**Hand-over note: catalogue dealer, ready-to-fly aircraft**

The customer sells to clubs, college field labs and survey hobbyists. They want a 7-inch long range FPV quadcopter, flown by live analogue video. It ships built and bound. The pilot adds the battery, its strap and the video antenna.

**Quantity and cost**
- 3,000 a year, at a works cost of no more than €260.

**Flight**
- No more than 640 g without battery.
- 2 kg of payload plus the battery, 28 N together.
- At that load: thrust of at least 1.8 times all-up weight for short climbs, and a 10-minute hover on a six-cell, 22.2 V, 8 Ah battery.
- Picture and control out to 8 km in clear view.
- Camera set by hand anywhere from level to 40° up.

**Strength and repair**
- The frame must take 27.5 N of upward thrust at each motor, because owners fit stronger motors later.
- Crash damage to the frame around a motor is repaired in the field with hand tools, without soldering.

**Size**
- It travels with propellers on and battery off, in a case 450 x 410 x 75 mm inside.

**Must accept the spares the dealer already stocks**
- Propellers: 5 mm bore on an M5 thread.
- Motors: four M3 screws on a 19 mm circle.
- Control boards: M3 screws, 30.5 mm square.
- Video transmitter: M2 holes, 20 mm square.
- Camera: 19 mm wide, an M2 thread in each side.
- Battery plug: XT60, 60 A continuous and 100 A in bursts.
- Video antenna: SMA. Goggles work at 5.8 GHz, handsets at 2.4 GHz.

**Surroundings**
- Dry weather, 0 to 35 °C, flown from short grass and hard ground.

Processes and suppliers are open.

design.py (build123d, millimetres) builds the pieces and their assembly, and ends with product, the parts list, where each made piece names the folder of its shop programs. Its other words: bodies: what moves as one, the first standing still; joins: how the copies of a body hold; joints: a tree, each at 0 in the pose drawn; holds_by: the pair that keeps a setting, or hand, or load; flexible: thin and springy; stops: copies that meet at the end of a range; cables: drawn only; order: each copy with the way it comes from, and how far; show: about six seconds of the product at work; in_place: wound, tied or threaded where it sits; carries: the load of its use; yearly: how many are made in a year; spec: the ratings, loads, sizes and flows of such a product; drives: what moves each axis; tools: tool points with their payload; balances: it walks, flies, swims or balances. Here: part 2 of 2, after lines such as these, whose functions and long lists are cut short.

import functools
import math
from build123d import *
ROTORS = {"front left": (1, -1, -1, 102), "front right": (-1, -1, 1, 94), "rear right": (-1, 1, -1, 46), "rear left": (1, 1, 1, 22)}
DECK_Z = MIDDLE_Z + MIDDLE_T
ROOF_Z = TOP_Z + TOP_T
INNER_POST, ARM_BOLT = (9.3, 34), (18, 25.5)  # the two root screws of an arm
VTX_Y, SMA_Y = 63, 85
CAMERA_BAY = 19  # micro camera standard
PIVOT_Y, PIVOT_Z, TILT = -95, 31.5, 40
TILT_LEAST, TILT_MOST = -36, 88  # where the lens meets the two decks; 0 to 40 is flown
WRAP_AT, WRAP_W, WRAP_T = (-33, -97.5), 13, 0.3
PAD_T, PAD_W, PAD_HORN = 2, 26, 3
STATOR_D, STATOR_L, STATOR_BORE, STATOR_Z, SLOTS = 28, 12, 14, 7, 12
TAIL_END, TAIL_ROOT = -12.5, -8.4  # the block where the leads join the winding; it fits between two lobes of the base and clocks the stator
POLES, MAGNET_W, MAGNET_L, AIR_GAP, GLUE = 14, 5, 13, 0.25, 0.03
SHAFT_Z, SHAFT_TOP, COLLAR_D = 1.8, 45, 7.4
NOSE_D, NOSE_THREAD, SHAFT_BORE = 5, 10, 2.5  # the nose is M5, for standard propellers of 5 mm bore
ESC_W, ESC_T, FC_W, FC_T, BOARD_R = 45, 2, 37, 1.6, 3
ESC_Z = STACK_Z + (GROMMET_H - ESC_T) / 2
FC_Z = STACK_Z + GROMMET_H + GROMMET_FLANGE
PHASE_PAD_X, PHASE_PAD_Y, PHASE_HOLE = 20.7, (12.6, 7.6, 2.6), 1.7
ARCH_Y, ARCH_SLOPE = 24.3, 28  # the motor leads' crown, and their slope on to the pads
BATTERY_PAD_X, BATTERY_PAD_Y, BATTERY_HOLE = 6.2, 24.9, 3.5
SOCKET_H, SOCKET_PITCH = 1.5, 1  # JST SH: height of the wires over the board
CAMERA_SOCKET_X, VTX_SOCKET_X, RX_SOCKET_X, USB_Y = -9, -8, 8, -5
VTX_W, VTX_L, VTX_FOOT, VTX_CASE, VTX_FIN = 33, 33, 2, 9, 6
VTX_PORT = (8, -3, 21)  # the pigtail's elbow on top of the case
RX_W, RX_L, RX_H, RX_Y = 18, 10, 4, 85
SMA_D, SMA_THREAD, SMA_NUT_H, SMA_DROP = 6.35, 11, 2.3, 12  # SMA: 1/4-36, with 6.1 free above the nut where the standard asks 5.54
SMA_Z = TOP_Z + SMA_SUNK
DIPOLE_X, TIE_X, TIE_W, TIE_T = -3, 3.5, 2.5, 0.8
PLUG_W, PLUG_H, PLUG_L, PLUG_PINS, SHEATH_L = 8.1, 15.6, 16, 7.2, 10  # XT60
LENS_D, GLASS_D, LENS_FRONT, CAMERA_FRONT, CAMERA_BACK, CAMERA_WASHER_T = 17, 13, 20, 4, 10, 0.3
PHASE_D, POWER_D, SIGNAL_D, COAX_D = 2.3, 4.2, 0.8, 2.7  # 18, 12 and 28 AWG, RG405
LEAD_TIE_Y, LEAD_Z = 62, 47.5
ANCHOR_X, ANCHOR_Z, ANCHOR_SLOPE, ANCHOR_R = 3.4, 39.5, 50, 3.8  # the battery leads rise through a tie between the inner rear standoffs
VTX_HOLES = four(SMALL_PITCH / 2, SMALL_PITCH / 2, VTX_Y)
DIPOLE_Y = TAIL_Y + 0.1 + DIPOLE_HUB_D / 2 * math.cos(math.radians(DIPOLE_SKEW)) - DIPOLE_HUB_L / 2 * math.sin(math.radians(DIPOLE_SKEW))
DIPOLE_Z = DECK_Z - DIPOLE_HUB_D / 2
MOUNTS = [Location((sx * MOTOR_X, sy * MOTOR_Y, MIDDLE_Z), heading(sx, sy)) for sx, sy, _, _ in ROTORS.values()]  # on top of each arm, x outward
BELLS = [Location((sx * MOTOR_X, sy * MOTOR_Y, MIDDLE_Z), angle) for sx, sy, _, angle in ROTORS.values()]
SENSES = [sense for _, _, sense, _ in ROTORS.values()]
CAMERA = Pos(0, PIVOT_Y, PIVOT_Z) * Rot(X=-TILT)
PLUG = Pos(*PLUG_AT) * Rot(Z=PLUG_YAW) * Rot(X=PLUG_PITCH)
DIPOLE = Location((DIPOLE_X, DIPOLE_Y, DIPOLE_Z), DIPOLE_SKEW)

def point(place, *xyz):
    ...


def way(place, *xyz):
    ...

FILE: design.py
def cable(d, colour, *stations):
    """Stations are (point, direction) on the frame, or (body, point, direction)."""
    return {"d": d, "finish": colour, "through": [[*(["frame"] * (len(s) == 2)), *s] for s in stations]}


def phase_lead(mount, sx, sy, k):
    """From the winding along the arm, up in an arch beside the stack, and down under the USB plug's way on to its pad."""
    across, z, bend = sx * sy * (k - 1) * PHASE_D, PHASE_D / 2 + 0.05, 3.2 * PHASE_D
    leaves, inward = WRAP_AT[1] - WRAP_W / 2, way(mount, -1, 0, 0)
    rise, pad = point(mount, leaves - bend, across, z + bend), [sx * PHASE_PAD_X, sy * PHASE_PAD_Y[k], ESC_Z + ESC_T + 0.7]
    crown = [sx * (PHASE_PAD_X + 0.2), sy * ARCH_Y, rise[2] + bend + k * PHASE_D]
    return cable(PHASE_D, "#141416 plastic", (point(mount, TAIL_END, across, z), inward), (point(mount, leaves, across, z), inward),
                 (rise, [0, 0, 1]), (crown, [0, -sy, 0]), (pad, [0, -sy, -math.tan(math.radians(ARCH_SLOPE))]))


def battery_lead(side, colour):
    """Plus on the right, minus on the left: up out of its pad, through the anchor, under the top plate and either side of the antenna socket."""
    close, aft = side * POWER_D / 2, [0, 1, 0]
    return cable(POWER_D, colour, ([side * BATTERY_PAD_X, BATTERY_PAD_Y, ESC_Z + ESC_T + 0.3], [0, 0, 1]),
                 ([side * ANCHOR_X, INNER_POST[1], ANCHOR_Z], [-side * 0.2, 1, math.tan(math.radians(ANCHOR_SLOPE))]),
                 ([close, 52, LEAD_Z], aft), ([close, LEAD_TIE_Y + 3, LEAD_Z], aft), ([side * 5.8, SMA_Y, LEAD_Z - 0.6], aft),
                 ([side * 3 - 1, 103, LEAD_Z + 0.5 + side], [-0.2, 1, 0.2 + 0.1 * side]), (point(PLUG, 0, 0, side * PLUG_PINS / 2), way(PLUG, 0, 1, 0)))


def ribbon(colours, *stations):
    """Signal wires side by side along x, at the pitch of their plugs."""
    shifts = [(k - (len(colours) - 1) / 2) * SOCKET_PITCH for k in range(len(colours))]
    return [cable(SIGNAL_D, f"{colour} plastic", *[(*s[:-2], [s[-2][0] + dx, *s[-2][1:]], s[-1]) for s in stations]) for colour, dx in zip(colours, shifts)]


ESC_WIRE_Z, FC_WIRE_Z = ESC_Z + ESC_T + SOCKET_H, FC_Z + FC_T + SOCKET_H
ESC_EDGE, FC_EDGE = ESC_W / 2, FC_W / 2
CABLES = [
    *[phase_lead(mount, sx, sy, k) for mount, (sx, sy, _, _) in zip(MOUNTS, ROTORS.values()) for k in range(3)],
    battery_lead(-1, "#c8201e plastic"),
    battery_lead(1, "#141416 plastic"),
    *ribbon(["red", "black", "white", "white", "white", "white", "yellow"], ([0, 1 - ESC_EDGE, ESC_WIRE_Z], [0, -1, 0]),
            ([0, -ESC_EDGE - 5, (ESC_WIRE_Z + FC_WIRE_Z) / 2], [0, 0, 1]), ([0, 1 - FC_EDGE, FC_WIRE_Z], [0, 1, 0])),
    *ribbon(["red", "black", "yellow"], ([CAMERA_SOCKET_X, 1 - FC_EDGE, FC_WIRE_Z], [0, -1, 0]), ([-4.5, -33, 27], [0, -1, -0.8]), ([-7, -44, 19.5], [0, -1, 0]),
            ([-7.5, -57, 37], [0, -1, 0]), ([-7, -71, 22], [0.2, -1, 0]), ("camera", point(CAMERA, 0, CAMERA_BACK + 1.5, 5), way(CAMERA, 0, -1, 0))),
    *ribbon(["red", "black", "black", "yellow", "green"], ([VTX_SOCKET_X, FC_EDGE - 1, FC_WIRE_Z], [0, 1, 0]), ([-14.7, 34, 29], [0, 1, -0.3]),
            ([VTX_SOCKET_X - 2, VTX_Y - VTX_L / 2 - 1, DECK_Z + VTX_FOOT + VTX_CASE - 2], [0, 1, 0])),
    *ribbon(["black", "red", "white", "yellow"], ([RX_SOCKET_X, FC_EDGE - 1, FC_WIRE_Z], [0, 1, 0]), ([14.5, 34, 36], [0, 1, 0.4]), ([7, 52, 43], [0, 1, 0]),
            ([7.5, 72, 41], [0, 1, -0.3]), ([6, RX_Y - 1, 30], [0, 0, -1]), ([6, RX_Y - 1, DECK_Z + RX_H], [0, 0, -1])),
    cable(COAX_D, "#1456d8 plastic", ([VTX_PORT[0] - 2.2, VTX_Y + VTX_PORT[1], DECK_Z + VTX_PORT[2]], [-1, -0.3, 0]), ([-8, 56.5, 39], [-1, 0, 0.1]),
          ([-19, 69, 40], [0, 1, 0]), ([-5, SMA_Y, SMA_Z - SMA_DROP], [1, 0.2, 0])),
    cable(1.1, "black plastic", ([DIPOLE_X, RX_Y + RX_L / 2, DECK_Z + RX_H / 2], [0, 1, 0]), ([DIPOLE_X, DIPOLE_Y - 4, DIPOLE_Z + 9], [0, 1, 0]),
          (point(DIPOLE, 0, 0, 4.5), [0, 0, -1])),
]


# ---------------------------------------------------------------- product
def copies(name, *numbers):
    return [f"{name}-{n}" for n in numbers]


def run(name, first, count):
    return copies(name, *range(first, first + count))


def put(names, source=(0, 0, 1), travel=30):
    return {"put": [names] if isinstance(names, str) else names, "from": list(source), "travel": travel}


def thread(d, pitch, start, end, male=False):
    return {"male": male, "d": d, "pitch": pitch, "from": list(start), "to": list(end)}


def propeller(n):
    return f"Propeller {'CCW' if SENSES[n - 1] > 0 else 'CW'}-{SENSES[:n].count(SENSES[n - 1])}"


def magnets(n):
    return run("Magnet", POLES * (n - 1) + 1, POLES)


def rotor_body(n):
    return [*[f"{name}-{n}" for name in ("Motor shaft", "Bell cap", "Flux ring", "O-ring", "Shaft washer", "Shaft screw", "Propeller nut")],
            *run("Bearing inner ring", 2 * n - 1, 2), *magnets(n), propeller(n)]


def motor_joins(n):
    return [[f"Stator core-{n}", f"Motor base-{n}", "glue"], [f"Bell cap-{n}", f"Motor shaft-{n}", "press"], [f"Flux ring-{n}", f"Bell cap-{n}", "glue"],
            [f"Shaft screw-{n}", f"Motor shaft-{n}", "glue"],  # thread lock
            *[[outer, f"Motor base-{n}", "press"] for outer in run("Bearing outer ring", 2 * n - 1, 2)],
            *[[magnet, f"Flux ring-{n}", "glue"] for magnet in magnets(n)],
            [f"Landing foot-{n}", f"Arm-{n}", "glue"], *[[wrap, f"Arm-{n}", "glue"] for wrap in run("Arm wrap", 2 * n - 1, 2)]]


def motor_steps(n):
    bearing = lambda k: [f"Bearing outer ring-{k}", f"Bearing inner ring-{k}"]
    # The cap is bonded into the ring first; then each magnet goes in through the open end and outward into its own notch. The finished bell is balanced with putty
    into_notch = [{"put": [magnet], "path": [way(BELLS[n - 1] * Rot(Z=k * 360 / POLES), -3, 0, 0), [0, 0, -20]]} for k, magnet in enumerate(magnets(n))]
    return [{"group": f"bell {n}", "steps": [{"put": [f"Bell cap-{n}"]}, put(f"Motor shaft-{n}", BELOW, 50), put(f"Flux ring-{n}", BELOW), *into_notch]},
            {"group": f"motor {n}", "steps": [{"put": [f"Motor base-{n}"]}, put(bearing(2 * n - 1), BELOW), put(bearing(2 * n)), put([f"Stator core-{n}", f"Winding-{n}"]),
                                              put(f"@bell {n}"), put(f"O-ring-{n}", BELOW), put(f"Shaft washer-{n}", BELOW), put(f"Shaft screw-{n}", BELOW)]},
            put(f"@motor {n}"), put(run("Motor screw", 4 * n - 3, 4), BELOW)]


BELOW, EACH = (0, 0, -1), (1, 2, 3, 4)
THRUST = 27.5
ANODISED = "#1b1b1d anodised"
ARM_STOCK, PLATE_STOCK = ({"material": f"aluminium {grade}", "finish": "#2e2f31 anodised"} for grade in ("7075-T6", "6061-T6"))
STATOR = "wound stator 2812, 12 slots, 900 rpm/V, 22.2 V 40 A"
BEARING = "ball bearing MR126ZZ 6 x 12 x 4"
FPV_CAMERA = "FPV camera 19 mm, 1800 TVL, f/1.0 lens, 5 V 0.2 A"
XT60 = "XT60H battery plug with sheath, 60 A, 100 A in bursts"
SMA_JACK = "SMA bulkhead jack, right angle, 11 mm thread, on its pigtail"

product = {
    "name": "7-inch long range FPV quadcopter",
    "yearly": 3000,
    "balances": True,
    "pieces": {
        "Arm": {"folder": "arm", **ARM_STOCK},
        "Base plate": {"folder": "base_plate", **PLATE_STOCK},
        "Middle plate": {"folder": "middle_plate", **PLATE_STOCK},
        "Top plate": {"folder": "top_plate", **PLATE_STOCK},
        "Front lip": {"folder": "front_lip", **PLATE_STOCK},
        "Rear lip": {"folder": "rear_lip", **PLATE_STOCK},
        "Camera plate": {"folder": "camera_plate", **PLATE_STOCK},
        "Standoff": {"folder": "standoff", "material": "aluminium 6061-T6", "finish": ANODISED},
        "Landing foot": {"folder": "landing_foot", "material": "rubber EPDM", "finish": "black rubber"},
        "Battery pad": {"folder": "battery_pad", "material": "rubber EPDM", "finish": "#38383a rubber"},
        "Antenna mount": {"folder": "antenna_mount", "material": "TPU", "finish": "black plastic"},
        "Motor base": {"folder": "motor_base", "material": "aluminium 7075-T6", "finish": ANODISED},
        "Bell cap": {"folder": "bell_cap", "material": "aluminium 7075-T6", "finish": ANODISED},
        "Flux ring": {"folder": "flux_ring", "material": "mild steel S235", "finish": "#1b1b1d paint"},
        "Motor shaft": {"folder": "motor_shaft", "material": "stainless steel 420", "finish": "stainless steel",
                        "threads": [thread(NOSE_D, 0.8, (0, 0, SHAFT_TOP), (0, 0, SHAFT_TOP - NOSE_THREAD), True)]},
        "Propeller CW": {"folder": "propeller_cw", "material": "PA6-GF30", "finish": "#2a2a2c plastic"},
        "Propeller CCW": {"folder": "propeller_ccw", "material": "PA6-GF30", "finish": "#2a2a2c plastic"},
        "Speed controller": {"folder": "speed_controller", "material": "FR4", "finish": "black plastic"},
        "Flight controller": {"folder": "flight_controller", "material": "FR4", "finish": "black plastic"},
        "Stator core": {"bought": STATOR, "material": "electrical steel M270-35A", "finish": "dark grey paint", "grams": 23},
        "Winding": {"bought": STATOR, "material": "copper", "finish": "copper", "grams": 15},
        "Magnet": {"bought": "arc magnet N52H 13 x 5 x 1.3", "finish": "nickel", "grams": 0.64},
        "Bearing outer ring": {"bought": BEARING, "material": "bearing steel 100Cr6", "finish": "steel", "grams": 1.3},
        "Bearing inner ring": {"bought": BEARING, "material": "bearing steel 100Cr6", "finish": "steel", "grams": 0.4},
        "O-ring": {"bought": "ORING 6x1"},
        "Shaft washer": {"bought": "large washer DIN 9021 M3", "material": "stainless steel 304", "finish": "stainless steel", "grams": 0.3},
        "Shaft screw": {"bought": "ISO7380 M3x5", "finish": "blackened steel"},
        "Propeller nut": {"bought": "flanged nylon-insert lock nut DIN 6926 M5", "material": "mild steel S235", "finish": "zinc steel", "grams": 2,
                          "threads": [thread(NOSE_D, 0.8, (0, 0, 0), (0, 0, 7.1))]},
        "Motor screw": {"bought": "ISO7380 M3x10", "finish": "zinc steel"},
        "Arm screw": {"bought": "ISO7380 M3x14", "finish": "blackened steel"},
        "Post screw": {"bought": "ISO7380 M3x16", "finish": "blackened steel"},
        "Front lip screw": {"bought": "ISO7380 M3x10", "finish": "blackened steel"},
        "Rear lip screw": {"bought": "ISO7380 M3x8", "finish": "blackened steel"},
        "Top screw": {"bought": "ISO7380 M3x6", "finish": "blackened steel"},
        "Stack screw": {"bought": "ISO7380 M3x25", "finish": "blackened steel"},
        "Stack nut": {"bought": "ISO10511 M3", "finish": "blackened steel"},
        "Press nut": {"bought": "CLINCH M3"},
        "Camera screw": {"bought": "socket cap screw M2 x 5 with nylon thread lock patch", "material": "alloy steel 42CrMo4", "finish": "zinc steel", "grams": 0.3,
                         "threads": [thread(2, 0.4, (0, 0, 0), (0, 0, -5), True)]},
        "Camera washer": {"bought": "ISO7089 M2", "finish": "blackened steel"},
        "Transmitter screw": {"bought": "ISO4762 M2x6", "finish": "blackened steel"},
        "Grommet": {"bought": "silicone damping grommet M3 x 8", "material": "silicone", "finish": "black rubber", "grams": 0.2},
        "Arm wrap": {"bought": "cloth tape 13 mm", "material": "fabric", "finish": "#1c1c1e rubber", "grams": 0.2},
        "Capacitor": {"bought": "polymer electrolytic capacitor 1000 uF 35 V, 12 milliohm, 10 x 16", "finish": "black plastic", "grams": 3},
        "Camera": {"bought": FPV_CAMERA, "finish": "black plastic", "grams": 8,
                   "threads": [thread(2, 0.4, (s * CAMERA_BAY / 2, 0, 0), (s * (CAMERA_BAY / 2 - 4), 0, 0)) for s in (1, -1)]},
        "Camera glass": {"bought": FPV_CAMERA, "material": "glass", "finish": "#0f3a42 plastic", "grams": 1},
        "Video transmitter": {"bought": "video transmitter 5.8 GHz with finned case, 7 to 36 V, 3 W output", "material": "aluminium 6061-T6", "finish": ANODISED, "grams": 20,
                              "threads": [thread(2, 0.4, (x, y - VTX_Y, 0), (x, y - VTX_Y, 6)) for x, y in VTX_HOLES]},
        "Receiver": {"bought": "radio receiver 2.4 GHz in heat-shrink, 5 V 0.1 A", "finish": "dark grey plastic", "grams": 1.5},
        "T antenna": {"bought": "T dipole antenna 2.4 GHz", "finish": "black plastic", "grams": 2},
        "Antenna tie": {"bought": "cable tie 2.5 x 100", "material": "PA6", "finish": "black plastic", "grams": 0.2, "flexible": True},
        "Lead tie": {"bought": "cable tie 2.5 x 60", "material": "PA6", "finish": "black plastic", "grams": 0.1, "flexible": True},
        "Lead anchor": {"bought": "cable tie 2.5 x 100", "material": "PA6", "finish": "black plastic", "grams": 0.2, "flexible": True},
        "SMA socket": {"bought": SMA_JACK, "material": "brass C360", "finish": "brass", "grams": 4,
                       "threads": [thread(SMA_D, 0.706, (0, 0, SMA_THREAD), (0, 0, 1), True)]},
        "SMA insulator": {"bought": SMA_JACK, "material": "PTFE", "finish": "white plastic", "grams": 0.1},
        "SMA nut": {"bought": "SMA nut 1/4-36 with captive washer", "material": "brass C360", "finish": "brass", "grams": 0.6,
                    "threads": [thread(SMA_D, 0.706, (0, 0, 0), (0, 0, SMA_NUT_H))]},
        "Battery plug": {"bought": XT60, "material": "PA6", "finish": "#f2c230 plastic", "grams": 4},
        "Plug sheath": {"bought": XT60, "material": "PA6", "finish": "dark grey plastic", "grams": 1},
    },
    "bodies": {"frame": ["Middle plate-1"], **{f"{name} rotor": rotor_body(n) for n, name in enumerate(ROTORS, 1)},
               "camera": ["Camera-1", "Camera glass-1", *run("Camera screw", 1, 2), *run("Camera washer", 1, 2)]},
    # All M3 screws go in with medium thread lock; only that of the shaft screws is listed
    "joins": [*[join for n in EACH for join in motor_joins(n)], *[[nut, "Middle plate-1", "press"] for nut in run("Press nut", 1, 8)],
              ["Battery pad-1", "Top plate-1", "glue"], ["Receiver-1", "Middle plate-1", "glue"],  # both by double-sided tape
              ["Capacitor-1", "Speed controller-1", "solder"],  # and bedded in silicone against the board's edge, so that the two move as one
              *[["Lead anchor-1", post, "tie"] for post in run("Standoff", 5, 2)],
              ["Antenna tie-1", "Middle plate-1", "tie"], ["Antenna tie-1", "T antenna-1", "tie"]],
    "joints": [*[{"name": name, "type": "hinge", "on": "frame", "moves": f"{name} rotor", "at": point(bell, 0, 0, STATOR_Z + STATOR_L / 2), "axis": [0, 0, 1]}
                 for name, bell in zip(ROTORS, BELLS)],
               {"name": "camera tilt", "type": "hinge", "on": "frame", "moves": "camera", "at": [0, PIVOT_Y, PIVOT_Z], "axis": [-1, 0, 0],
                "range": [TILT_LEAST - TILT, TILT_MOST - TILT], "holds_by": ["Camera screw-1", "Camera plate-1"]}],
    "stops": [{"joint": "camera tilt", "at": TILT_LEAST - TILT, "between": ["Camera-1", "Middle plate-1"]},
              {"joint": "camera tilt", "at": TILT_MOST - TILT, "between": ["Camera-1", "Top plate-1"]}],
    # 900 rpm/V gives 0.0106 N m/A: 30 A continuous, 40 A at the peak, and 19,980 rpm unloaded at 22.2 V.
    "drives": [{"joint": name, "by": [f"Stator core-{n}", f"Flux ring-{n}"], "rated": 0.32, "peak": 0.42, "speed": 119880} for n, name in enumerate(ROTORS, 1)],
    "tools": [{"on": "Top plate-1", "at": [0, 0, ROOF_Z + PAD_T], "payload_kg": 2}],
    "carries": [{"on": ["Battery pad-1"], "newtons": 28}],  # pack and payload, which the pilot straps on; neither they nor the video antenna come with it
    # Rails:  22.2 V from six cells through the XT60 plug and two 12 AWG leads to the speed controller's planes, with 240 uF of ceramics at the bridges,
    #         a 1000 uF polymer capacitor and a 26 V suppressor: 28 A in a loaded hover, 87 A at full throttle. By the shunt's reading the flight controller
    #         holds the pack's current to 90 A, and after 10 s to the plug's 60 A;
    #         10 V 0.6 A and 3.3 V 0.1 A, made on the speed controller for its gate drivers and processors;
    #         5 V from a 3 A regulator (0.6 A used, 0.7 A for the spare pads) and 3.3 V 0.3 A, made on the flight controller, which takes 22.2 V 0.9 A
    #         through the seven-wire harness.
    # Motors: each on its own channel of six 40 V 100 A transistors of 1.2 milliohm, by three 18 AWG leads; 22 A at full throttle, 40 A while it speeds up,
    #         at part duty. They brake electrically, and the idle phase tells the rotor's position. The harness carries their four throttle signals.
    #         The speed controller lies open between the decks and is cooled by the rotors' wash and the air of flight; it bears no full load in still air.
    # Camera: 5 V and video on three wires. Receiver: 5 V and a serial pair on four wires, and a coaxial lead to its T antenna.
    # Video transmitter: 22.2 V 0.6 A, video with its own ground, and data on five wires, and a coaxial pigtail to the SMA socket. No two plugs are alike.
    # Sensors: gyro, barometer and battery divider are on the flight controller; the shunt's amplifier reaches it by the harness, at 16.7 mV an ampere.
    # Stop:   no switch, fuse or cell protection, as on all such aircraft; the display warns of a low pack.
    #         The radio's arming switch, or loss of its signal, stops the motors; pulling the plug isolates all.
    "cables": CABLES,
    "order": [
        {"put": ["Middle plate-1"]}, put(run("Press nut", 1, 8)), put(run("Stack screw", 1, 4), BELOW),
        *[put(f"Arm-{n}", BELOW) for n in EACH], put("Base plate-1", BELOW), put(run("Arm screw", 1, 4), BELOW),
        put(run("Standoff", 3, 4)), put(run("Post screw", 1, 4), BELOW),
        put(["Front lip-1", "Rear lip-1"], BELOW), put(copies("Standoff", 1, 2, 7, 8)), put(run("Front lip screw", 1, 2) + run("Rear lip screw", 1, 2), BELOW),
        *[step for n in EACH for step in motor_steps(n)],
        {"put": run("Arm wrap", 1, 8), "in_place": "wound"}, put(run("Landing foot", 1, 4), BELOW),
        {"group": "speed controller", "steps": [{"put": ["Speed controller-1"]}, put(run("Grommet", 1, 4)), put("Capacitor-1")]},
        put("@speed controller", travel=45),
        {"group": "flight controller", "steps": [{"put": ["Flight controller-1"]}, put(run("Grommet", 5, 4))]},
        put("@flight controller", travel=45), put(run("Stack nut", 1, 4)),
        put("Video transmitter-1", travel=45), put(run("Transmitter screw", 1, 4), BELOW), put("Receiver-1", travel=45),
        put("T antenna-1", (0, 1, 0)), {"put": ["Antenna tie-1"], "in_place": "tied"},
        {"group": "camera cage", "steps": [{"put": ["Camera-1", "Camera glass-1"]}, put("Camera plate-1", (1, 0, 0)), put("Camera plate-2", (-1, 0, 0)),
                                           *[put(f"{name}-{n}", (side, 0, 0)) for n, side in ((1, 1), (2, -1)) for name in ("Camera washer", "Camera screw")]]},
        put("@camera cage", travel=45),
        put(["Battery plug-1", "Plug sheath-1"], (0, 1, 0)), {"put": ["Lead anchor-1", "Lead tie-1"], "in_place": "tied"},
        {"group": "roof", "steps": [{"put": ["Top plate-1"]}, put("Battery pad-1"), put("Antenna mount-1"), put(["SMA socket-1", "SMA insulator-1"], BELOW), put("SMA nut-1")]},
        put("@roof"), put(run("Top screw", 1, 8)),
        put([propeller(n) for n in EACH]), put(run("Propeller nut", 1, 4)),
    ],
    "show": [{"move": {"camera tilt": -TILT}, "seconds": 0.8}, {"move": {"camera tilt": 0}, "seconds": 0.8},
             {"move": {name: sense * 360 for name, sense in zip(ROTORS, SENSES)}, "seconds": 1.4, "steady": True},
             {"move": {name: sense * 2880 for name, sense in zip(ROTORS, SENSES)}, "seconds": 3, "steady": True}],
    "spec": {"grams": 640, "volts": 22.2, "mates": [["Middle plate-1", "holes 30.5"], ["Motor base-1", "PCD 19"], ["Motor shaft-1", "M5"]],
             "loads": [{"on": f"Motor base-{n}", "newtons": THRUST, "way": [0, 0, 1]} for n in EACH]},
}
